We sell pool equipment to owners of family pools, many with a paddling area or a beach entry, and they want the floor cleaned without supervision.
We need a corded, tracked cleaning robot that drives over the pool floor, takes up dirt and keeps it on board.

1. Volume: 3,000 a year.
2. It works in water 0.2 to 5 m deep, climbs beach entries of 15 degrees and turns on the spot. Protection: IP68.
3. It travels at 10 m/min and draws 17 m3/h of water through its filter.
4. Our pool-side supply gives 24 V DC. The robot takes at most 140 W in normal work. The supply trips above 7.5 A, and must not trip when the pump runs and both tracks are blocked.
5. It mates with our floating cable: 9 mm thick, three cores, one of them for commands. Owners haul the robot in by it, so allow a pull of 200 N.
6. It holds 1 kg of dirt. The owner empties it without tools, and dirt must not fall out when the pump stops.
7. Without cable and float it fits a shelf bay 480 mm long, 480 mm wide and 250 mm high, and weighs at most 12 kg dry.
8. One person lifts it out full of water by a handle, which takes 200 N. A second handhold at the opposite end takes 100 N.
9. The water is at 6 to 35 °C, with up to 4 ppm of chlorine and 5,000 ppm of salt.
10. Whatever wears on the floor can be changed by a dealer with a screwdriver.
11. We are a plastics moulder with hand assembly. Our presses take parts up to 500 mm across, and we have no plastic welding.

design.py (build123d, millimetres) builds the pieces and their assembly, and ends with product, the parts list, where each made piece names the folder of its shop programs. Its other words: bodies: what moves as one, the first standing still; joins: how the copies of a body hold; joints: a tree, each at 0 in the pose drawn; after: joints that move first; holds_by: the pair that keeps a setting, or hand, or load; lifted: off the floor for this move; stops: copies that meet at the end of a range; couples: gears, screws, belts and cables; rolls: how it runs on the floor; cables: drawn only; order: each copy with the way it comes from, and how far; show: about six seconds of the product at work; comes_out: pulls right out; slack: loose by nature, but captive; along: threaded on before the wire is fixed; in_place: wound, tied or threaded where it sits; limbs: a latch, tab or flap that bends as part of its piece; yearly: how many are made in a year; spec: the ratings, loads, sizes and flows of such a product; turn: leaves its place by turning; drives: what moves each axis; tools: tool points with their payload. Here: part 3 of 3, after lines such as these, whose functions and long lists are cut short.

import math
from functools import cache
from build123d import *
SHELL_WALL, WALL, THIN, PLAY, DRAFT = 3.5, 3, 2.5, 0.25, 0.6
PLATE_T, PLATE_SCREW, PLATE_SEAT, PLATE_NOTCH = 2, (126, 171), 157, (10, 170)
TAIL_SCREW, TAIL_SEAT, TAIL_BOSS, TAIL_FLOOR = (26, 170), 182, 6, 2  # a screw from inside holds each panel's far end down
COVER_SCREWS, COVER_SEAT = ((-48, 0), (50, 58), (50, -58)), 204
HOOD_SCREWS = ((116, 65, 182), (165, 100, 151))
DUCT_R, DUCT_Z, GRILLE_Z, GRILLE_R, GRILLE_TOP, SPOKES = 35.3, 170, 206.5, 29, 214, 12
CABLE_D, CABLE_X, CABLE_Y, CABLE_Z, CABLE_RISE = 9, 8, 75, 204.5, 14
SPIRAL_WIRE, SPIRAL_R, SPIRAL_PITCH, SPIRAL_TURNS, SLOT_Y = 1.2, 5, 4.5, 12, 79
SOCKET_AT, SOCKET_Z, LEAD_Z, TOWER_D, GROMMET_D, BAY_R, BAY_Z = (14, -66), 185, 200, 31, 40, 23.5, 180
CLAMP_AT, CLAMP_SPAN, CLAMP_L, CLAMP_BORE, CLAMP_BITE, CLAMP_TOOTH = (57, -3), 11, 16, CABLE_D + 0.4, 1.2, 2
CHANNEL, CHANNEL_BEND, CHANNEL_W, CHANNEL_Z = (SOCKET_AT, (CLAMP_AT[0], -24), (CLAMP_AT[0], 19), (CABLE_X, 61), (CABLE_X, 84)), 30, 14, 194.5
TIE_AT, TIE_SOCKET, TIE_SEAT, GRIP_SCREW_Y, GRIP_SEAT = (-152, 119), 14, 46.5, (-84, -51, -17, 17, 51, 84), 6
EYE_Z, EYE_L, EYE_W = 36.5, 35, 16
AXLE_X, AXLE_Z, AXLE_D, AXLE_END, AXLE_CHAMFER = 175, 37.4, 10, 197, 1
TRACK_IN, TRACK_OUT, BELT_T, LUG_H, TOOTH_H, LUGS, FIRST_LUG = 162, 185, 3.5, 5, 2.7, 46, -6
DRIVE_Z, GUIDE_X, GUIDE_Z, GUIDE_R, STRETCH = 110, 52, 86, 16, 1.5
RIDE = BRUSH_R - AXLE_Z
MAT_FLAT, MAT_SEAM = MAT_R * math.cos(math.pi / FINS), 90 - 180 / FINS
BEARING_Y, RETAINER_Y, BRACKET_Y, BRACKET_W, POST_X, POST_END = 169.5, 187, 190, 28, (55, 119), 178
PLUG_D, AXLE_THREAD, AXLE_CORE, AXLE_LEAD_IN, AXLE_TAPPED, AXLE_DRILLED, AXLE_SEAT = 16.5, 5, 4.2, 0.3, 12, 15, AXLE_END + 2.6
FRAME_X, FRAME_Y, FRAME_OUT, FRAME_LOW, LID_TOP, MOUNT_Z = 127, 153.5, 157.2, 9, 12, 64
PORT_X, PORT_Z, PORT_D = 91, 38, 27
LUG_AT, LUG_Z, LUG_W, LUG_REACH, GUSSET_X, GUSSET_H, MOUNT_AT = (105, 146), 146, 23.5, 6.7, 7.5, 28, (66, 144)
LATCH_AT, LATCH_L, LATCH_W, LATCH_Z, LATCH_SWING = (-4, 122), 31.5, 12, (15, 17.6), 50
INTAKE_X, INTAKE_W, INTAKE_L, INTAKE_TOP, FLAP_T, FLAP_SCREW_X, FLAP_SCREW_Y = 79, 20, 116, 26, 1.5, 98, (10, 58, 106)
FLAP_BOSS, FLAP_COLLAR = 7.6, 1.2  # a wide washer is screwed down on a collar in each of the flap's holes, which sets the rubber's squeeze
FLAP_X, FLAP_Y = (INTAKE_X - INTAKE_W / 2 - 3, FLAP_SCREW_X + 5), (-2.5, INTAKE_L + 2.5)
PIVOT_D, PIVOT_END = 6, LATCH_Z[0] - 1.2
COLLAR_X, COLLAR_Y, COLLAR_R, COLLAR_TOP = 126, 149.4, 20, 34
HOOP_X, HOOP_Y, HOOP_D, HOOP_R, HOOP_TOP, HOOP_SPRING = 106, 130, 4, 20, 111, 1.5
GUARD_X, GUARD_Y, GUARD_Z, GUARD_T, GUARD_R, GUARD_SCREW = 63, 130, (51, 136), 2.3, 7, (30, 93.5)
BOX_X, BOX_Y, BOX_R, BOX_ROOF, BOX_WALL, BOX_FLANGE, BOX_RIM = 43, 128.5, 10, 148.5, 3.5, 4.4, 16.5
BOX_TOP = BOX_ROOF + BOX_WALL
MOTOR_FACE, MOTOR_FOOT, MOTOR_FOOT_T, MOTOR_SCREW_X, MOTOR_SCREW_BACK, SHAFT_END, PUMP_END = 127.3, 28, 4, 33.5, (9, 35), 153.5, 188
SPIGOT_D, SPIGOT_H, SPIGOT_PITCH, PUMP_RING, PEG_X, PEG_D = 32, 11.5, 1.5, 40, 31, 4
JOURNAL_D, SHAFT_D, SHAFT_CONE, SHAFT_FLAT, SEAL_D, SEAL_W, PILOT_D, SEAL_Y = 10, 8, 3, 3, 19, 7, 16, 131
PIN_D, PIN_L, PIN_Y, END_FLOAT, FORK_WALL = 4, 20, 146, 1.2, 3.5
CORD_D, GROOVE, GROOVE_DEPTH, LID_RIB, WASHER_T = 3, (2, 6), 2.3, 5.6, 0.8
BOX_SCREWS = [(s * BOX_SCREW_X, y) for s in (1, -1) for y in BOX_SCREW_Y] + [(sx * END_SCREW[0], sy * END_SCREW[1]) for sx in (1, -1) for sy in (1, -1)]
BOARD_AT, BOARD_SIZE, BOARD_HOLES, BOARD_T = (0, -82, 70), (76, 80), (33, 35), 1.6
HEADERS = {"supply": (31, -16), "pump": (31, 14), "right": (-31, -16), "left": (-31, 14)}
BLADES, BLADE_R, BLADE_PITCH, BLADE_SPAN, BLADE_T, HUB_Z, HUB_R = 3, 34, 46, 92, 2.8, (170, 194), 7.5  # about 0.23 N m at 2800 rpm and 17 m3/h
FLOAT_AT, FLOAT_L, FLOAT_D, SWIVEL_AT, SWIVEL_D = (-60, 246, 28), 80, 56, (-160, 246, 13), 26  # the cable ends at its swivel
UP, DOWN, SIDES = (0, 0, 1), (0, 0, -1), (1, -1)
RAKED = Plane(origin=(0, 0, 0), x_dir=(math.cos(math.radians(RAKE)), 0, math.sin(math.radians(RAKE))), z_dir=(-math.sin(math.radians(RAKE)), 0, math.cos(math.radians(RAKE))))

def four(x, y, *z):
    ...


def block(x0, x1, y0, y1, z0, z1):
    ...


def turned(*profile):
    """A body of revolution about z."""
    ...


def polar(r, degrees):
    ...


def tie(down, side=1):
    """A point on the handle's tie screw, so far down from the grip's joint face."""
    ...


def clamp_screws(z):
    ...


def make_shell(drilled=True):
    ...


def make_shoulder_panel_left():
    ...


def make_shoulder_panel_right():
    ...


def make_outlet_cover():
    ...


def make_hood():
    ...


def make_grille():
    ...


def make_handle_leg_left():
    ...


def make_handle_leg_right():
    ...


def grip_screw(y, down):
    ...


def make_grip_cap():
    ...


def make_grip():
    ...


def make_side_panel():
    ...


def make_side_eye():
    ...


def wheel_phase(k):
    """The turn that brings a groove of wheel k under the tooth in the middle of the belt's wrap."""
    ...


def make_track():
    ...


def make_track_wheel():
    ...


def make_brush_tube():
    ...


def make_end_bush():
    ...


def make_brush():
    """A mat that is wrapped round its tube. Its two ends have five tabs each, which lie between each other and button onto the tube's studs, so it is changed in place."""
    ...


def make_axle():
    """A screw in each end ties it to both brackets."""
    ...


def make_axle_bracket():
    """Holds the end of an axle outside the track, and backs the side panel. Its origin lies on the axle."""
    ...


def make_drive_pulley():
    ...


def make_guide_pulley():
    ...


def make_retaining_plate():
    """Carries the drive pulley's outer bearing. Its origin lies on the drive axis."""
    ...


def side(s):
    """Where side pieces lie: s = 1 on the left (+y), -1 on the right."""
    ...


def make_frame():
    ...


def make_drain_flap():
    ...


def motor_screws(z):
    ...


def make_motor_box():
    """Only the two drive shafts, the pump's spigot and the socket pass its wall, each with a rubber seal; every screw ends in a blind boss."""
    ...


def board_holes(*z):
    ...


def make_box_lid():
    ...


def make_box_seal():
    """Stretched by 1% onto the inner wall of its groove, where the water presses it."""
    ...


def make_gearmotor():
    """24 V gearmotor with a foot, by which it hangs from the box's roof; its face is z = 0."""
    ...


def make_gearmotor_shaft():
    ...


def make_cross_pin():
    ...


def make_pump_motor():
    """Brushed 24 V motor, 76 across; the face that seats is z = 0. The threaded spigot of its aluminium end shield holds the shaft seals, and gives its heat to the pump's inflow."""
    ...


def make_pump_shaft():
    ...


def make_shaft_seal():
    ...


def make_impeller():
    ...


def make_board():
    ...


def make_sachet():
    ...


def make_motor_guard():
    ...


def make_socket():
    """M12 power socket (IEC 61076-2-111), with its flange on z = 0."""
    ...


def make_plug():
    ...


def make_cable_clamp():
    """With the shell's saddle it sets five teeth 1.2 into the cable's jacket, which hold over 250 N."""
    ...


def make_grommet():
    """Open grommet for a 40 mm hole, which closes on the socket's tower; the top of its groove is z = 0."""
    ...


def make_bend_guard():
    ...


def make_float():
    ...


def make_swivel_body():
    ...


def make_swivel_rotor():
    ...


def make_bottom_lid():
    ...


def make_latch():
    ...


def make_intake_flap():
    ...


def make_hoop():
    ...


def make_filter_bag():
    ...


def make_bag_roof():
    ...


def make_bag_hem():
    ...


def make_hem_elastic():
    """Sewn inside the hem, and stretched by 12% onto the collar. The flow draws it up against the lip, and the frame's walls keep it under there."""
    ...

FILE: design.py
# ================================================================ Standard parts
def make_screw(d, length, tapping=True):
    """Pan head with a cross recess: ISO 7049 for plastics, ISO 7045 with a metric thread."""
    head, high, point = (0.95 * d, 0.83 * d, 0.8 * d) if tapping else (*{4: (4, 3.1), 5: (4.75, 3.7)}[d], 0.5)
    with BuildPart() as screw:
        add(turned((0, -length), (0.1 * d if tapping else d / 2 - point, -length), (d / 2, point - length), (d / 2, 0), (head, 0), (head, 0.5 * high), (0.62 * head, high), (0, high)))
        add([block(-a, a, -b, b, 0.45 * high, high + 1) for a, b in ((0.5 * d, 0.11 * d), (0.11 * d, 0.5 * d))], mode=Mode.SUBTRACT)
    return screw.part


def make_ring(bore, outside, high):
    with BuildPart() as ring:
        with BuildSketch():
            Circle(outside / 2)
            Circle(bore / 2, mode=Mode.SUBTRACT)
        extrude(amount=high)
    return ring.part


def make_outer_ring():
    """Of a ball bearing 6000, with balls and seals."""
    with BuildPart() as ring:
        add(turned((7.6, 0.3), (10.5, 0.3), (10.5, 0), (13, 0), (13, 8), (10.5, 8), (10.5, 7.7), (7.6, 7.7)))
    return ring.part


def make_o_ring(bore, cord):
    with BuildPart() as ring:
        Torus((bore + cord) / 2, cord / 2)
    return ring.part


def make_nut(d, flats, high):
    with BuildPart() as nut:
        with BuildSketch():
            RegularPolygon(flats / 2, 6, major_radius=False)
            Circle(d / 2, mode=Mode.SUBTRACT)
        extrude(amount=high)
    return nut.part


# ================================================================ Where things lie
BODY = Pos(0, 0, RIDE)


def facing(at, way):
    return BODY * Location(Plane(origin=at, z_dir=way))


def lying(at):
    """On the floor, along the cable."""
    return Location(Plane(origin=at, z_dir=(-1, 0, 0)))


def in_body(*at):
    return list((BODY * Pos(*at)).position)


HALF_TURNS = (BODY, BODY * Rot(0, 0, 180))
FLANKS = [BODY * side(s) for s in SIDES]
SIDE_NAMES = ("left", "right")
ENDS = ((AXLE_X, 0), (-AXLE_X, 4))  # in a side's own x, and which wheel of its belt that is
GUIDES = (GUIDE_X, -GUIDE_X)
rollers = [f * Pos(x, AXLE_Z) * Rot(0, 0, wheel_phase(k) + 180) for f in FLANKS for x, k in ENDS]  # the brushes' seams face the frame
guides = [f * Pos(x, GUIDE_Z) for f in FLANKS for x in GUIDES]
drives = [f * Pos(0, DRIVE_Z) for f in FLANKS]
phased = [p * Rot(0, 0, wheel_phase(2)) for p in drives]
latches = [h * Pos(*LATCH_AT) for h in HALF_TURNS]
pump = BODY * Pos(0, 0, BOX_ROOF)
PLUG_WAY, CROSS_WAY = ((Vector(b) - Vector(a)).normalized() for a, b in (CHANNEL[:2], CHANNEL[2:4]))
plug = BODY * Location(Plane(origin=(*SOCKET_AT, SOCKET_Z), x_dir=PLUG_WAY.cross(Vector(UP)), z_dir=UP))
CABLE_OUT, CABLE_WAY = Vector(CABLE_X, CABLE_Y, CABLE_Z), Vector(0, *polar(1, CABLE_RISE))

if __name__ == "__main__":
    screw_29x10, screw_29x13, screw_35x10, screw_35x13 = make_screw(2.9, 9.5), make_screw(2.9, 13), make_screw(3.5, 9.5), make_screw(3.5, 13)
    screw_42x13, screw_42x16, screw_42x19, screw_42x38 = make_screw(4.2, 13), make_screw(4.2, 16), make_screw(4.2, 19), make_screw(4.2, 38)
    inner_ring, outer_ring, screw_m4, screw_m5 = make_ring(10, 15.1, 8), make_outer_ring(), make_screw(4, 12, False), make_screw(AXLE_THREAD, 12, False)
    side_eye, end_bush, axle, bracket, guide_pulley, retaining_plate = make_side_eye(), make_end_bush(), make_axle(), make_axle_bracket(), make_guide_pulley(), make_retaining_plate()
    drain_flap, gearmotor, gearmotor_shaft, shaft_seal = make_drain_flap(), make_gearmotor(), make_gearmotor_shaft(), make_shaft_seal()
    latch, intake_flap, hoop, friction_ring, latch_washer = make_latch(), make_intake_flap(), make_hoop(), make_o_ring(PIVOT_D, 1.5), make_ring(4.3, 9, WASHER_T)
    bearings = [p * Pos(0, 0, BEARING_Y) for p in guides] + [p * Pos(0, 0, RETAINER_Y) for p in drives]
    flap_washer, flap_seats = make_ring(3.2, 9, WASHER_T), [h * Pos(FLAP_SCREW_X, y, INTAKE_TOP + FLAP_COLLAR) for h in HALF_TURNS for y in FLAP_SCREW_Y]
    assembly = Compound(children=[
        BODY * make_frame(),  # Frame-1
        BODY * make_shell(),  # Shell-1
        BODY * make_shoulder_panel_left(),  # Left shoulder panel-1
        BODY * make_shoulder_panel_right(),  # Right shoulder panel-1
        BODY * make_outlet_cover(),  # Outlet cover-1
        BODY * Pos(0, 0, GRILLE_Z) * make_grille(),  # Grille-1
        BODY * make_hood(),  # Hood-1
        BODY * make_handle_leg_left(),  # Left handle leg-1
        BODY * make_handle_leg_right(),  # Right handle leg-1
        BODY * make_grip_cap(),  # Grip cap-1
        BODY * make_grip(),  # Grip-1
        *[f * make_side_panel() for f in FLANKS],  # Side panel
        *[f * Pos(0, EYE_Z) * side_eye for f in FLANKS],  # Side eye
        *[f * Pos(0, 0, (TRACK_IN + TRACK_OUT) / 2) * make_track() for f in FLANKS],  # Track
        *[p * make_track_wheel() for p in rollers],  # Track wheel
        *[p * make_brush_tube() for p in rollers],  # Brush tube
        *[p * end_bush for p in rollers],  # End bush
        *[p * Rot(0, 0, -MAT_SEAM) * make_brush() for p in rollers],  # Brush
        *[FLANKS[0] * Pos(x, AXLE_Z) * axle for x, _ in ENDS],  # Axle
        *[f * Pos(x, AXLE_Z) * Rot(0, 0, 0 if x > 0 else 180) * bracket for f in FLANKS for x, _ in ENDS],  # Axle bracket
        *[p * make_drive_pulley() for p in phased],  # Drive pulley
        *[p * guide_pulley for p in guides],  # Guide pulley
        *[p * inner_ring for p in bearings],  # Bearing inner ring
        *[p * outer_ring for p in bearings],  # Bearing outer ring
        *[p * retaining_plate for p in drives],  # Retaining plate
        *[f * Pos(k * PORT_X, PORT_Z, FRAME_OUT) * drain_flap for f in FLANKS for k in SIDES],  # Drain flap
        BODY * make_motor_box(),  # Motor box-1
        BODY * make_box_lid(),  # Box lid-1
        BODY * Pos(0, 0, MOUNT_Z - GROOVE_DEPTH / 2) * make_box_seal(),  # Box seal-1
        *[p * Pos(0, 0, MOTOR_FACE) * gearmotor for p in drives],  # Gearmotor
        *[p * Pos(0, 0, MOTOR_FACE) * gearmotor_shaft for p in phased],  # Gearmotor shaft
        *[p * Pos(-PIN_L / 2, 0, PIN_Y) * Rot(0, 90, 0) * make_cross_pin() for p in phased],  # Cross pin
        pump * make_pump_motor(),  # Pump motor-1
        pump * make_pump_shaft(),  # Pump shaft-1
        *[p * shaft_seal for p in [*(p * Pos(0, 0, SEAL_Y) for p in drives), *(pump * Pos(0, 0, SPIGOT_H - 1 - n * SEAL_W) for n in (2, 1))]],  # Shaft seal
        pump * Pos(0, 0, -GROOVE_DEPTH / 2) * make_o_ring(PUMP_RING, CORD_D),  # Pump seal-1
        BODY * Pos(0, 0, BOX_TOP) * make_nut(SPIGOT_D, 46, 6),  # Pump nut-1
        BODY * Pos(0, 0, HUB_Z[0]) * make_impeller(),  # Impeller-1
        BODY * Pos(*BOARD_AT) * make_board(),  # Control board-1
        BODY * Pos(0, -BOARD_AT[1], MOUNT_Z - 0.9) * make_sachet(),  # Drying sachet-1
        BODY * make_motor_guard(),  # Motor guard-1
        plug * make_socket(),  # Cable socket-1
        plug * Pos(0, 0, -BOX_WALL - 6) * make_nut(12, 18, 6),  # Socket nut-1
        plug * make_plug(),  # Cable plug-1
        BODY * Pos(*CLAMP_AT, LEAD_Z) * make_cable_clamp(),  # Cable clamp-1
        BODY * Pos(*SOCKET_AT, BAY_Z) * make_grommet(),  # Cable grommet-1
        facing(CABLE_OUT, CABLE_WAY) * make_bend_guard(),  # Bend guard-1
        lying(FLOAT_AT) * make_float(),  # Cable float-1
        lying(SWIVEL_AT) * make_swivel_body(),  # Swivel body-1
        lying(SWIVEL_AT) * make_swivel_rotor(),  # Swivel rotor-1
        BODY * make_bottom_lid(),  # Bottom lid-1
        *[p * latch for p in latches],  # Latch
        *[p * Pos(0, 0, (PIVOT_END + LATCH_Z[0]) / 2) * friction_ring for p in latches],  # Friction ring
        *[p * Pos(0, 0, PIVOT_END - WASHER_T) * latch_washer for p in latches],  # Latch washer
        *[h * Pos(0, 0, INTAKE_TOP) * intake_flap for h in HALF_TURNS],  # Intake flap
        *[p * flap_washer for p in flap_seats],  # Flap washer
        *[BODY * Pos(s * HOOP_X, 0, LID_TOP) * hoop for s in SIDES],  # Bag hoop
        BODY * make_filter_bag(),  # Filter bag-1
        BODY * make_bag_roof(),  # Bag roof-1
        BODY * make_bag_hem(),  # Bag hem-1
        BODY * make_hem_elastic(),  # Hem elastic-1
        *[facing(p, DOWN) * screw_42x13 for p in motor_screws(DRIVE_Z + MOTOR_FOOT - MOTOR_FOOT_T)],  # Motor screw
        BODY * Pos(0, 0, PUMP_END + THIN) * screw_m4,  # Impeller screw-1
        *[BODY * Pos(*p) * screw_29x10 for p in board_holes(BOARD_AT[2] + BOARD_T)],  # Board screw
        *[facing((*p, MOUNT_Z - BOX_FLANGE), DOWN) * screw_35x13 for p in BOX_SCREWS],  # Box screw
        *[BODY * Pos(*p) * screw_35x13 for p in clamp_screws(LEAD_Z + WALL)],  # Clamp screw
        *[BODY * Pos(*p) * screw_42x16 for p in four(*MOUNT_AT, MOUNT_Z + BOX_FLANGE)],  # Mount screw
        *[facing(p, DOWN) * screw_35x10 for p in four(*GUARD_SCREW, GUARD_Z[0])],  # Guard screw
        *[f * Pos(k * x, AXLE_Z, POST_END + THIN) * screw_42x16 for f in FLANKS for k in SIDES for x in POST_X],  # Bracket screw
        *[f * Pos(x, AXLE_Z, AXLE_SEAT) * screw_m5 for f in FLANKS for x, _ in ENDS],  # Axle screw
        *[p * Pos(0, 0, BEARING_Y + 9.5) * screw_42x16 for p in guides],  # Retainer screw
        *[f * Pos(0, EYE_Z, FRAME_Y + 0.25) * Rot(180, 0, 0) * screw_42x38 for f in FLANKS],  # Eye screw
        *[facing(p, DOWN) * screw_42x19 for p in four(*LUG_AT, LUG_Z)],  # Shell screw
        *[facing(tie(TIE_SEAT + SHELL_WALL, s), -RAKED.z_dir) * make_screw(4.8, 50) for s in SIDES],  # Handle screw
        *[facing(grip_screw(y, GRIP_SEAT + 2.2), -RAKED.z_dir) * screw_35x13 for y in GRIP_SCREW_Y],  # Grip screw
        *[facing((x, s * y, z - 2.2), DOWN) * screw_35x10 for x, y, z in HOOD_SCREWS for s in SIDES],  # Hood screw
        *[BODY * Pos(*p, COVER_SEAT + 2) * screw_35x13 for p in COVER_SCREWS],  # Cover screw
        *[BODY * Pos(PLATE_SCREW[0], s * PLATE_SCREW[1], PLATE_SEAT + 1.6) * screw_29x10 for s in SIDES],  # Panel screw
        *[facing((TAIL_SCREW[0], s * TAIL_SCREW[1], TAIL_SEAT - TAIL_FLOOR), DOWN) * screw_29x10 for s in SIDES],  # Tail screw
        *[p * Pos(0, 0, PIVOT_END - WASHER_T) * Rot(180, 0, 0) * screw_35x10 for p in latches],  # Latch screw
        *[p * Pos(0, 0, WASHER_T) * screw_29x13 for p in flap_seats],  # Flap screw
    ])


def copies(name, *numbers):
    return [f"{name}-{n}" for n in numbers]


def some(name, count):
    return copies(name, *range(1, count + 1))


def made(name, material, finish, **more):
    return {name: {"folder": name.lower().replace(" ", "_"), "material": material, "finish": finish, **more}}


def stainless(name, size):
    return {name: {"bought": size, "material": "stainless steel 316"}}


def spigot_thread(male, high):
    return [{"male": male, "d": SPIGOT_D, "pitch": SPIGOT_PITCH, "from": [0, 0, 0], "to": [0, 0, high]}]


def put(what, way, travel):
    return {"put": what if isinstance(what, list) else [what], "from": list(way), "travel": travel}


YELLOW, BLACK, WHITE, IVORY, GREY, CLOTH = "#f7a21b plastic", "#15171b plastic", "#eeeef0 plastic", "#dcdccf plastic", "#b4b7b9 plastic", "#e6e6f2 fabric"
GEARMOTOR, PUMP_MOTOR = ("DC gear motor 24 V 17 W, 45:1, 67 rpm, 2 N m, with foot, Hall sensor and a ground, cross-drilled shaft",
                         "brushed pump motor 24 V DC 75 W, 2800 rpm, 0.25 N m, with anodised M32 spigot and hard-chromed shaft")
SWIVEL = "sealed cable swivel, 3 slip rings, 30 V 8 A, IP68"
ACROSS, ALONG_RAKE = [0, 1, 0], list(RAKED.z_dir)
AGAINST_RAKE = [-v for v in ALONG_RAKE]
ROLLER_NAMES = ("left rear roller", "left front roller", "right front roller", "right rear roller")
GUIDE_NAMES = ("left rear guide", "left front guide", "right front guide", "right rear guide")
centre = lambda place, z=(TRACK_IN + TRACK_OUT) / 2: list((place * Pos(0, 0, z)).position)


def side_groups(k):
    """The bearings of one side go into their pulleys and plate: 0 left, 1 right."""
    rings = lambda n: [f"Bearing inner ring-{n}", f"Bearing outer ring-{n}"]
    return [*({"group": f"guide {n}", "steps": [{"put": [f"Guide pulley-{n}"]}, put(rings(n), (0, SIDES[k], 0), 20)]} for n in (2 * k + 1, 2 * k + 2)),
            {"group": f"retainer {k + 1}", "steps": [{"put": [f"Retaining plate-{k + 1}"]}, put(rings(k + 5), (0, -SIDES[k], 0), 15)]}]


def side_steps(k):
    out, pair = (0, SIDES[k], 0), (2 * k + 1, 2 * k + 2)
    return [put(f"Drive pulley-{k + 1}", out, 60), *(put(f"@guide {n}", out, 40) for n in pair), {"put": [f"Track-{k + 1}"], "in_place": "wound"},  # stretched over the wheels
            put(f"@retainer {k + 1}", out, 30), put(copies("Retainer screw", *pair), out, 35),
            put(f"Side panel-{k + 1}", out, 30), put(f"Side eye-{k + 1}", out, 30), put(f"Eye screw-{k + 1}", (0, -SIDES[k], 0), 45)]


def roller_steps(n):
    inward = (0, -1 if n < 3 else 1, 0)
    return {"group": f"roller {n}", "steps": [{"put": [f"Brush tube-{n}"]}, put(f"End bush-{n}", inward, 20), put(f"Track wheel-{n}", [-v for v in inward], 15), {"put": [f"Brush-{n}"], "in_place": "wound"}]}


def lead(d, finish, *points):
    """Its points lie in the robot; those that name a body lie on the floor."""
    return {"d": d, "finish": finish, "through": [[*(body or ["frame"]), list(at) if body else in_body(*at), list(Vector(way).normalized())] for at, way, *body in points]}


def hairpin(x, y, top, low, way):
    """A lead turns back on itself, from going this way along y."""
    return [((x, y, top), (0, way, 0)), ((x, y + way * (top - low) / 2, (top + low) / 2), DOWN), ((x, y, low), (0, -way, 0))]


def header(name, along=0):
    """A lead's last stretch, straight down into its plug on the board."""
    x, y = (a + b for a, b in zip(BOARD_AT, HEADERS[name]))
    return [((x, y + along, BOARD_AT[2] + rise), DOWN) for rise in (12, BOARD_T)]


product = {
    "name": "Tracked pool cleaning robot",
    "yearly": 3000,
    "pieces": {
        **made("Frame", "ABS", IVORY), **made("Shell", "ASA", YELLOW), **made("Left shoulder panel", "ASA", YELLOW), **made("Right shoulder panel", "ASA", YELLOW),
        **made("Outlet cover", "ASA", BLACK), **made("Grille", "ASA", BLACK), **made("Hood", "ASA", BLACK),
        **made("Left handle leg", "ASA", BLACK), **made("Right handle leg", "ASA", BLACK), **made("Grip cap", "ASA", BLACK), **made("Grip", "ASA", BLACK),
        **made("Side panel", "ASA", BLACK), **made("Side eye", "ASA", BLACK),
        **made("Track", "TPU", GREY),
        **made("Track wheel", "acetal (POM)", WHITE), **made("Brush tube", "PP", WHITE), **made("End bush", "acetal (POM)", WHITE),
        **made("Brush", "TPE", "#a3a6a9 plastic"),
        **made("Axle", "stainless steel 316", "stainless steel"), **made("Axle bracket", "PP-GF30", IVORY),
        **made("Drive pulley", "acetal (POM)", WHITE), **made("Guide pulley", "acetal (POM)", WHITE), **made("Retaining plate", "copolyester", "clear"),
        **made("Drain flap", "silicone", "black rubber"), **made("Motor box", "PP-GF30", BLACK), **made("Box lid", "PP-GF30", BLACK), **made("Impeller", "PP-GF30", IVORY),
        **made("Control board", "FR4", "green"), **made("Motor guard", "PP", GREY), **made("Cable clamp", "acetal (POM)", "#f2d313 plastic"),
        **made("Bend guard", "stainless steel 316", "stainless steel", flexible=True), **made("Cable float", "foam", "#2a5db0 plastic"),
        **made("Bottom lid", "ABS", WHITE), **made("Latch", "acetal (POM)", "#f2d313 plastic"), **made("Intake flap", "silicone", "#d8dadc plastic"),
        **made("Bag hoop", "stainless steel 316", "black paint"), **made("Filter bag", "fabric", CLOTH), **made("Bag roof", "fabric", CLOTH), **made("Bag hem", "fabric", "#dde3f2 fabric"),
        **stainless("Bearing inner ring", "BEARING 6000"), **stainless("Bearing outer ring", "BEARING 6000"), **stainless("Cross pin", f"ISO2338 {PIN_D}x{PIN_L}"),
        "Gearmotor": {"bought": GEARMOTOR, "finish": "zinc steel", "material": "steel", "grams": 790},
        "Gearmotor shaft": {"bought": GEARMOTOR, "finish": "stainless steel", "material": "stainless steel 316", "grams": 35},
        "Pump motor": {"bought": PUMP_MOTOR, "finish": "dark grey paint", "material": "steel", "grams": 1100, "threads": spigot_thread(True, SPIGOT_H)},
        "Pump shaft": {"bought": PUMP_MOTOR, "finish": "stainless steel", "material": "stainless steel 316", "grams": 400,  # with its armature
                       "threads": [{"male": False, "d": 4, "pitch": 0.7, "from": [0, 0, PUMP_END - BOX_ROOF], "to": [0, 0, PUMP_END - BOX_ROOF - 11]}]},
        "Pump nut": {"bought": "lock nut M32x1.5, anodised aluminium", "finish": "aluminium", "material": "aluminium 6061-T6", "grams": 17, "threads": spigot_thread(False, 6)},
        "Shaft seal": {"bought": "twin-lip pressure shaft seal 10 x 19 x 7, 1 bar at 3000 rpm, greased, NBR with stainless spring", "finish": "black rubber", "material": "rubber NBR", "grams": 3},
        "Box seal": {"bought": "O-ring 215 x 3, NBR", "finish": "black rubber", "material": "rubber NBR", "grams": 6},
        "Hem elastic": {"bought": "elastic beading 8 x 7, 930 long, chlorine-proof", "finish": CLOTH, "material": "rubber EPDM", "grams": 60},
        "Drying sachet": {"bought": "desiccant sachet 20 g", "finish": "#c9a670 card", "material": "card", "grams": 22},
        "Cable socket": {"bought": "M12 panel socket, 3 poles, 12 A, IP68, with face seal", "finish": "black plastic", "material": "PA6-GF30", "grams": 12,
                         "threads": [{"male": True, "d": 12, "pitch": 1, "from": [0, 0, 0], "to": [0, 0, -10.5]}, {"male": True, "d": 12, "pitch": 1, "from": [0, 0, 2], "to": [0, 0, 10]}]},
        "Cable plug": {"bought": "M12 angled plug with coupling nut, 3 poles, 12 A, IP68", "finish": "black plastic", "material": "PA6-GF30", "grams": 20,
                       "threads": [{"male": False, "d": 12, "pitch": 1, "from": [0, 0, 2], "to": [0, 0, 10]}]},
        "Cable grommet": {"bought": "open grommet for a 40 mm hole in a 2.5 mm wall, EPDM", "finish": "black rubber", "material": "rubber EPDM", "grams": 3},
        "Swivel body": {"bought": SWIVEL, "finish": WHITE, "material": "acetal (POM)", "grams": 60},
        "Swivel rotor": {"bought": SWIVEL, "finish": WHITE, "material": "acetal (POM)", "grams": 25},
        "Flap washer": {"bought": "large washer ISO 7093, 3.2 x 9 x 0.8, A4", "finish": "stainless steel", "material": "stainless steel 316", "grams": 0.35},
        "Friction ring": {"bought": "ORING 6x1.5", "material": "rubber EPDM"}, "Pump seal": {"bought": f"ORING {PUMP_RING}x{CORD_D}", "material": "rubber EPDM"},
        **stainless("Socket nut", "ISO4035 M12x1"), **stainless("Latch washer", "ISO7089 M4"), **stainless("Axle screw", "ISO7045 M5x12"), **stainless("Impeller screw", "ISO7045 M4x12"),
        **stainless("Board screw", "TAPPING 2.9x9.5"), **stainless("Panel screw", "TAPPING 2.9x9.5"), **stainless("Tail screw", "TAPPING 2.9x9.5"), **stainless("Flap screw", "TAPPING 2.9x13"),
        **stainless("Guard screw", "TAPPING 3.5x9.5"), **stainless("Hood screw", "TAPPING 3.5x9.5"), **stainless("Latch screw", "TAPPING 3.5x9.5"),
        **stainless("Box screw", "TAPPING 3.5x13"), **stainless("Grip screw", "TAPPING 3.5x13"), **stainless("Cover screw", "TAPPING 3.5x13"), **stainless("Clamp screw", "TAPPING 3.5x13"),
        **stainless("Motor screw", "TAPPING 4.2x13"), **stainless("Mount screw", "TAPPING 4.2x16"), **stainless("Bracket screw", "TAPPING 4.2x16"), **stainless("Retainer screw", "TAPPING 4.2x16"),
        **stainless("Shell screw", "TAPPING 4.2x19"), **stainless("Eye screw", "TAPPING 4.2x38"), **stainless("Handle screw", "TAPPING 4.8x50"),
    },
    "bodies": {
        "frame": ["Frame-1"],
        **{f"{name} drive": [f"Gearmotor shaft-{k + 1}", f"Cross pin-{k + 1}", f"Drive pulley-{k + 1}", f"Bearing inner ring-{k + 5}"] for k, name in enumerate(SIDE_NAMES)},
        **{name: [f"{piece}-{k + 1}" for piece in ("Track wheel", "Brush tube", "End bush", "Brush")] for k, name in enumerate(ROLLER_NAMES)},
        **{name: [f"Guide pulley-{k + 1}", f"Bearing outer ring-{k + 1}"] for k, name in enumerate(GUIDE_NAMES)},
        "impeller": ["Pump shaft-1", "Impeller-1", "Impeller screw-1"],
        "lid": ["Bottom lid-1", "Filter bag-1", "Bag roof-1", "Bag hem-1", "Hem elastic-1", *some("Bag hoop", 2), *some("Intake flap", 2), *some("Flap washer", 6), *some("Flap screw", 6), *(c for name in ("Friction ring", "Latch washer", "Latch screw") for c in some(name, 2))],
        **{f"{name} latch": [f"Latch-{k + 1}"] for k, name in enumerate(SIDE_NAMES)},
        "float": ["Cable float-1"], "swivel": ["Swivel rotor-1"],
    },
    "joins": [
        *([f"End bush-{n}", f"Brush tube-{n}", "snap"] for n in range(1, 5)), *([f"Bearing outer ring-{n}", f"Guide pulley-{n}", "snap"] for n in range(1, 5)),
        *([f"Bearing inner ring-{k + 5}", f"Drive pulley-{k + 1}", "press"] for k in range(2)), *([f"Shaft seal-{n}", "Motor box-1" if n < 3 else "Pump motor-1", "press"] for n in range(1, 5)),
        *([f"Cross pin-{n}", f"Gearmotor shaft-{n}", "press"] for n in (1, 2)), *([c, "Frame-1", "snap"] for c in some("Drain flap", 4)),
        *([c, "Bottom lid-1", "press"] for c in some("Bag hoop", 2)),  # plugged in, and held by the spring of their legs
        ["Hem elastic-1", "Bag hem-1", "sew"], ["Bag hem-1", "Filter bag-1", "sew"], ["Bag roof-1", "Filter bag-1", "sew"], ["Bag roof-1", "Bag hem-1", "sew"],
        ["Hem elastic-1", "Bottom lid-1", "clamp"], ["Bend guard-1", "Outlet cover-1", "clamp"],
        ["Cable grommet-1", "Shell-1", "snap"], ["Impeller screw-1", "Pump shaft-1", "glue"],  # the glue is thread locker
    ],
    "joints": [
        *({"name": f"{name} drive", "type": "hinge", "on": "frame", "moves": f"{name} drive", "at": centre(p), "axis": ACROSS} for name, p in zip(SIDE_NAMES, drives)),
        *({"name": name, "type": "hinge", "on": "frame", "moves": name, "at": centre(p), "axis": ACROSS} for name, p in zip(ROLLER_NAMES + GUIDE_NAMES, rollers + guides)),
        {"name": "impeller", "type": "hinge", "on": "frame", "moves": "impeller", "at": in_body(0, 0, BOX_ROOF), "axis": [0, 0, 1]},
        {"name": "lid", "type": "slide", "on": "frame", "moves": "lid", "at": in_body(0, 0, LID_TOP), "axis": [0, 0, -1], "range": [0, 120], "comes_out": True, "lifted": True, "holds_by": ["Latch-1", "Frame-1"],
         "after": {f"{name} latch": LATCH_SWING for name in SIDE_NAMES}},
        *({"name": f"{name} latch", "type": "hinge", "on": "lid", "moves": f"{name} latch", "at": centre(p, LATCH_Z[1]), "axis": [0, 0, 1], "range": [0, LATCH_SWING],
           "holds_by": [f"Friction ring-{k + 1}", f"Latch-{k + 1}"]} for k, (name, p) in enumerate(zip(SIDE_NAMES, latches))),
        {"name": "float", "type": "hinge", "on": "frame", "moves": "float", "at": list(FLOAT_AT), "axis": [1, 0, 0], "range": [-30, 30], "slack": True},
        {"name": "swivel", "type": "hinge", "on": "frame", "moves": "swivel", "at": [SWIVEL_AT[0] - 50, *SWIVEL_AT[1:]], "axis": [1, 0, 0]},
    ],
    "stops": [{"joint": f"{name} latch", "at": a, "between": [f"Latch-{k + 1}", "Bottom lid-1"]} for k, name in enumerate(SIDE_NAMES) for a in (0, LATCH_SWING)]
    + [{"joint": "lid", "at": 0, "between": ["Bottom lid-1", "Frame-1"]}],
    "couples": [
        *({"follows": name, "drive": f"{SIDE_NAMES[k // 2]} drive", "between": [f"Track wheel-{k + 1}", f"Drive pulley-{k // 2 + 1}"], "belt": f"Track-{k // 2 + 1}"} for k, name in enumerate(ROLLER_NAMES)),
        *({"follows": name, "drive": f"{SIDE_NAMES[k // 2]} drive", "between": [f"Guide pulley-{k + 1}", f"Drive pulley-{k // 2 + 1}"], "belt": f"Track-{k // 2 + 1}", "crossed": True} for k, name in enumerate(GUIDE_NAMES)),
    ],
    "limbs": [{"name": f"intake flap {n}", "of": f"Intake flap-{n}", "box": [[FLAP_X[0] - 1, FLAP_Y[0] - 1, -1], [FLAP_SCREW_X - 5, FLAP_Y[1] + 1, FLAP_T + 1]],
               "at": in_body(s * (FLAP_SCREW_X - 5), 0, INTAKE_TOP + FLAP_T / 2), "axis": [0, s, 0], "range": [0, 60]} for n, s in enumerate(SIDES, 1)],
    "drives": [
        *({"joint": f"{name} drive", "by": [f"Gearmotor-{k + 1}", f"Gearmotor shaft-{k + 1}"], "rated": 2, "peak": 3.3, "speed": 400} for k, name in enumerate(SIDE_NAMES)),
        {"joint": "impeller", "by": ["Pump motor-1", "Pump shaft-1"], "rated": 0.25, "peak": 0.34, "speed": 16800},  # the peak is what its limit of 5.5 A at the start gives
    ],
    "rolls": {"along": [1, 0, 0], "wheels": [[name, f"Brush-{k + 1}"] for k, name in enumerate(ROLLER_NAMES)], "driven_by": "left front roller"},
    # Supply: 24 V DC, 7.5 A at most, from the pool-side unit (left out), through swivel, floating cable, M12 plug and socket to J1; the third core carries its commands.
    #   Its switch and its overload cut-out stop all three motors; F1 (8 A) guards the board. Three leads of 1 mm2 run from the socket to J1.
    # 5 V, 50 mA: converter U1, for gate driver and Hall sensors. 3.3 V, 20 mA: regulator U6, for controller, gyroscope and amplifier.
    # Pump motor: 3.7 A at work, started on a ramp that keeps it under 5.5 A while the tracks stand, and limited to 4.0 A once it runs; MOSFET Q1 with freewheel diode, and a shunt that amplifier U8 reads (full bag, out of water); J2 and two leads of 1 mm2.
    # Left and right gearmotor: 0.9 A each, limited to 1.5 A (3.3 N m); bridges U3 and U4 with shunts (wall, obstacle); J3, J4 and the 5-core leads, which also serve the Hall sensors.
    # Gyroscope U5: on the board, by I2C to the controller U2.
    # Most in all: the pump and both tracks at their limits, 4.0 + 2 x 1.5 + 0.05 = 7.05 A.
    # Each lead in the box lies in a loop, long enough to be plugged in while the lid with its board is held 100 below the box.
    "cables": [
        lead(CABLE_D, "#2f62b8 plastic", (Vector(*SOCKET_AT, LEAD_Z) + PLUG_WAY * 24, PLUG_WAY), (Vector(*CHANNEL[1], LEAD_Z) - PLUG_WAY * 13, PLUG_WAY),
             *(((CLAMP_AT[0], CLAMP_AT[1] + s * CLAMP_L / 2, LEAD_Z), ACROSS) for s in (-1, 1)), (Vector(*CHANNEL[2], LEAD_Z) + CROSS_WAY * 14, CROSS_WAY), (Vector(*CHANNEL[3], LEAD_Z + 1) - CROSS_WAY * 14, CROSS_WAY + Vector(0, 0, 0.06)),
             (CABLE_OUT, CABLE_WAY), (CABLE_OUT + CABLE_WAY * SPIRAL_PITCH * SPIRAL_TURNS, CABLE_WAY), ((12, 205, 196), (0.1, 0.7, -0.7)), ((34, FLOAT_AT[1], 90), DOWN),
             *(((FLOAT_AT[0] + s * FLOAT_L / 2, *FLOAT_AT[1:]), (-1, 0, 0), "float") for s in SIDES), *(((SWIVEL_AT[0] - inside, *SWIVEL_AT[1:]), (-1, 0, 0), "frame") for inside in (0, 15))),
        *(lead(2.2, finish, *(((SOCKET_AT[0] + k, SOCKET_AT[1], z), DOWN) for z in (SOCKET_Z - 10.5, BOX_TOP)), ((25 + k, -68, 136 + k / 2), (0.8, -0.4, -0.45)), ((37 + k, -86, 127), (0.1, -1, -0.1)),
               *hairpin(37 + k, -104, 127, 109, -1), *hairpin(37 + k, -62, 109, 92, 1), ((34 + k, -86 + 1.7 * k, 92), (-0.2, -1, 0)), *header("supply", 1.7 * k))
          for k, finish in ((2.35, "#c0281e plastic"), (0, "black rubber"), (-2.35, WHITE))),
        lead(2.2, "#c0281e plastic", ((5, -26, 73.6), (1, 0, -0.1)), ((17, -14, 71), (0, 1, -0.1)), ((17, 16, 68), ACROSS), ((26, 25, 67), (1, 0, 0)), ((35, 16, 67), (0, -1, 0)), ((33, -22, 69), (-0.1, -1, 0.25)),
             ((30, -43, 85), (0, -0.6, 0.8)), ((30, -55, 93), (0, -1, 0)), *header("pump", 2)),
        lead(2.2, "black rubber", ((5, 26, 73.6), (1, 0.1, -0.1)), ((20, 42, 72), ACROSS), ((29, 51, 71), (1, 0, 0)), ((38, 42, 71), (0, -1, 0)), ((38, -14, 71), (0, -1, 0.1)),
             ((33, -42, 88), (-0.1, -0.6, 0.8)), ((32, -57, 96.5), (0, -1, 0)), *header("pump", -2)),
        lead(3, "black rubber", ((-26, -54, DRIVE_Z), (-1, -0.4, 0.3)), ((-37, -68, 121), (-0.1, -0.8, 0.55)), ((-37, -88, 128.5), (0, -1, 0)),
             *hairpin(-37, -104, 128.5, 109.5, -1), *hairpin(-37, -74, 109.5, 90.5, 1), ((-33, -88, 91.5), (0.3, -1, 0)), *header("right")),
        lead(3, "black rubber", ((-26, 54, DRIVE_Z), (-1, 0, -0.5)), ((-37, 52, 94), (0, -0.3, -1)), ((-33, 20, 70), (0.1, -1, -0.1)), ((-31, -22, 70), (0, -1, 0.2)),
             ((-31, -39, 88), (0, -0.55, 0.8)), ((-31, -54, 96), (0, -1, 0)), *header("left")),
    ],
    "tools": [{"on": "Bottom lid-1", "at": in_body(0, 0, COLLAR_TOP), "payload_kg": 1}],  # the dirt in the bag, an estimate
    "order": [
        {"group": "box lid", "steps": [{"put": ["Box lid-1"]}, put("Control board-1", UP, 15), put(some("Board screw", 4), UP, 15), put("Drying sachet-1", UP, 15), put("Box seal-1", UP, 15)]},
        {"group": "pump", "steps": [{"put": ["Pump motor-1", "Pump shaft-1"]}, *(put(c, UP, 50) for c in ("Shaft seal-3", "Shaft seal-4", "Pump seal-1"))]},
        {"group": "motor unit", "steps": [
            {"put": ["Motor box-1"]}, put("Shaft seal-1", (0, 1, 0), 12), put("Shaft seal-2", (0, -1, 0), 12),
            put("Cable socket-1", UP, 25), put("Socket nut-1", DOWN, 125),
            *({"put": [f"Gearmotor-{k + 1}", f"Gearmotor shaft-{k + 1}"], "path": [[0, -27 * s, 0], [0, 0, -80]]} for k, s in enumerate(SIDES)),
            put(some("Motor screw", 8), DOWN, 90), put("@pump", DOWN, 130), put("Pump nut-1", UP, 45),
            *(put(f"Cross pin-{k + 1}", p.x_axis.direction, 20) for k, p in enumerate(phased)),
            put("@box lid", DOWN, 20), put(some("Box screw", len(BOX_SCREWS)), DOWN, 25), put("Impeller-1", UP, 25), put("Impeller screw-1", UP, 20)]},
        *(roller_steps(n) for n in range(1, 5)),
        {"group": "rear roller", "steps": [{"put": ["Axle-1"]}, put("@roller 1", (0, 1, 0), 205), put("@roller 4", (0, -1, 0), 205)]},
        {"group": "front roller", "steps": [{"put": ["Axle-2"]}, put("@roller 2", (0, 1, 0), 205), put("@roller 3", (0, -1, 0), 205)]},
        {"group": "grip", "steps": [{"put": ["Grip cap-1"]}, put("Grip-1", AGAINST_RAKE, 20), put(some("Grip screw", len(GRIP_SCREW_Y)), AGAINST_RAKE, 35)]},

        {"group": "top", "steps": [{"put": ["Shell-1"]}, put(["Left handle leg-1", "Right handle leg-1"], ALONG_RAKE, 40), put("@grip", ALONG_RAKE, 30), put(some("Handle screw", 2), AGAINST_RAKE, 60),
                                   put(["Left shoulder panel-1", "Right shoulder panel-1"], UP, 30), put(some("Panel screw", 2), UP, 30),
                                   put("Hood-1", UP, 50), put(some("Hood screw", 4), DOWN, 30), put(some("Tail screw", 2), DOWN, 30)]},
        {"group": "bag", "steps": [{"put": ["Filter bag-1"]}, put("Bag roof-1", UP, 80), put("Bag hem-1", DOWN, 20)]},
        {"group": "lid", "steps": [{"put": ["Bottom lid-1"]}, put(some("Intake flap", 2), UP, 15), *(put(f"{name}-{n}", UP, 25) for n in range(1, 7) for name in ("Flap washer", "Flap screw")), put(some("Bag hoop", 2), UP, 30),
                                   {"put": ["Hem elastic-1"], "in_place": "wound"}, put("@bag", UP, 100)]},  # the elastic is stretched on with the bag
        *(step for k in range(2) for step in side_groups(k)),
        {"put": ["Frame-1"]}, put(copies("Drain flap", 1, 2), (0, 1, 0), 45), put(copies("Drain flap", 3, 4), (0, -1, 0), 45),
        put("@motor unit", UP, 150), put(some("Mount screw", 4), UP, 140),
        put(copies("Axle bracket", 1, 2), (0, 1, 0), 25), put(copies("Bracket screw", 1, 2, 3, 4), (0, 1, 0), 40),
        put("@rear roller", (0, -1, 0), 400), put("@front roller", (0, -1, 0), 400),
        put(copies("Axle bracket", 3, 4), (0, -1, 0), 25), put(copies("Bracket screw", 5, 6, 7, 8), (0, -1, 0), 40),
        put(copies("Axle screw", 1, 2), (0, 1, 0), 25), put(copies("Axle screw", 3, 4), (0, -1, 0), 25),
        *side_steps(0), *side_steps(1),
        put("@top", UP, 170), put(some("Shell screw", 4), DOWN, 160),
        # The cable comes with its plug, bend guard, float and swivel on it, and is laid in from above
        put("Cable grommet-1", UP, 35), put("Cable plug-1", UP, 30), put("Cable clamp-1", UP, 20), put(some("Clamp screw", 2), UP, 25),
        put("Grille-1", UP, 15), put("Bend guard-1", UP, 20), put("Outlet cover-1", UP, 25), put(some("Cover screw", 3), UP, 30),
        put("Motor guard-1", DOWN, 135), put(some("Guard screw", 4), DOWN, 60),
        put("Cable float-1", (0, 1, 0), 40), put(["Swivel body-1", "Swivel rotor-1"], (0, 1, 0), 40),
        put("@lid", DOWN, 120),
        *({**put(f"Latch-{k + 1}", DOWN, 15), "turn": {"at": centre(p, LATCH_Z[1]), "axis": [0, 0, 1], "angle": LATCH_SWING}} for k, p in enumerate(latches)),
        *(put(some(name, 2), DOWN, 20) for name in ("Friction ring", "Latch washer", "Latch screw")),
    ],
    "show": [
        {"move": {"impeller": 1080, "intake flap 1": 45, "intake flap 2": 45}, "seconds": 1},
        {"move": {"left drive": 720, "right drive": 720, "impeller": 4320}, "seconds": 2, "steady": True},
        {"move": {"left drive": 0, "right drive": 0, "impeller": 7560}, "seconds": 2, "steady": True},
        {"move": {"impeller": 8640, "intake flap 1": 0, "intake flap 2": 0}, "seconds": 1},
    ],
    "spec": {"grams": 10000, "volts": 24, "watts": 140, "ip": 68,
             "loads": [{"on": "Grip-1", "newtons": 200, "way": [0, 0, 1]}, {"on": "Hood-1", "newtons": 100, "way": [0, 0, 1]},  # lifted out, full of water
                       {"in": "Motor box-1", "bar": 0.5}],  # 5 m of water, which presses from outside
             "flows": [{"of": "water", "bar": 0.03, "in": in_body(INTAKE_X, INTAKE_L / 2, LID_TOP), "out": in_body(*polar(20, 180 / SPOKES), GRILLE_Z + 3), "open": {"intake flap 1": 45, "intake flap 2": 45}}]},
}
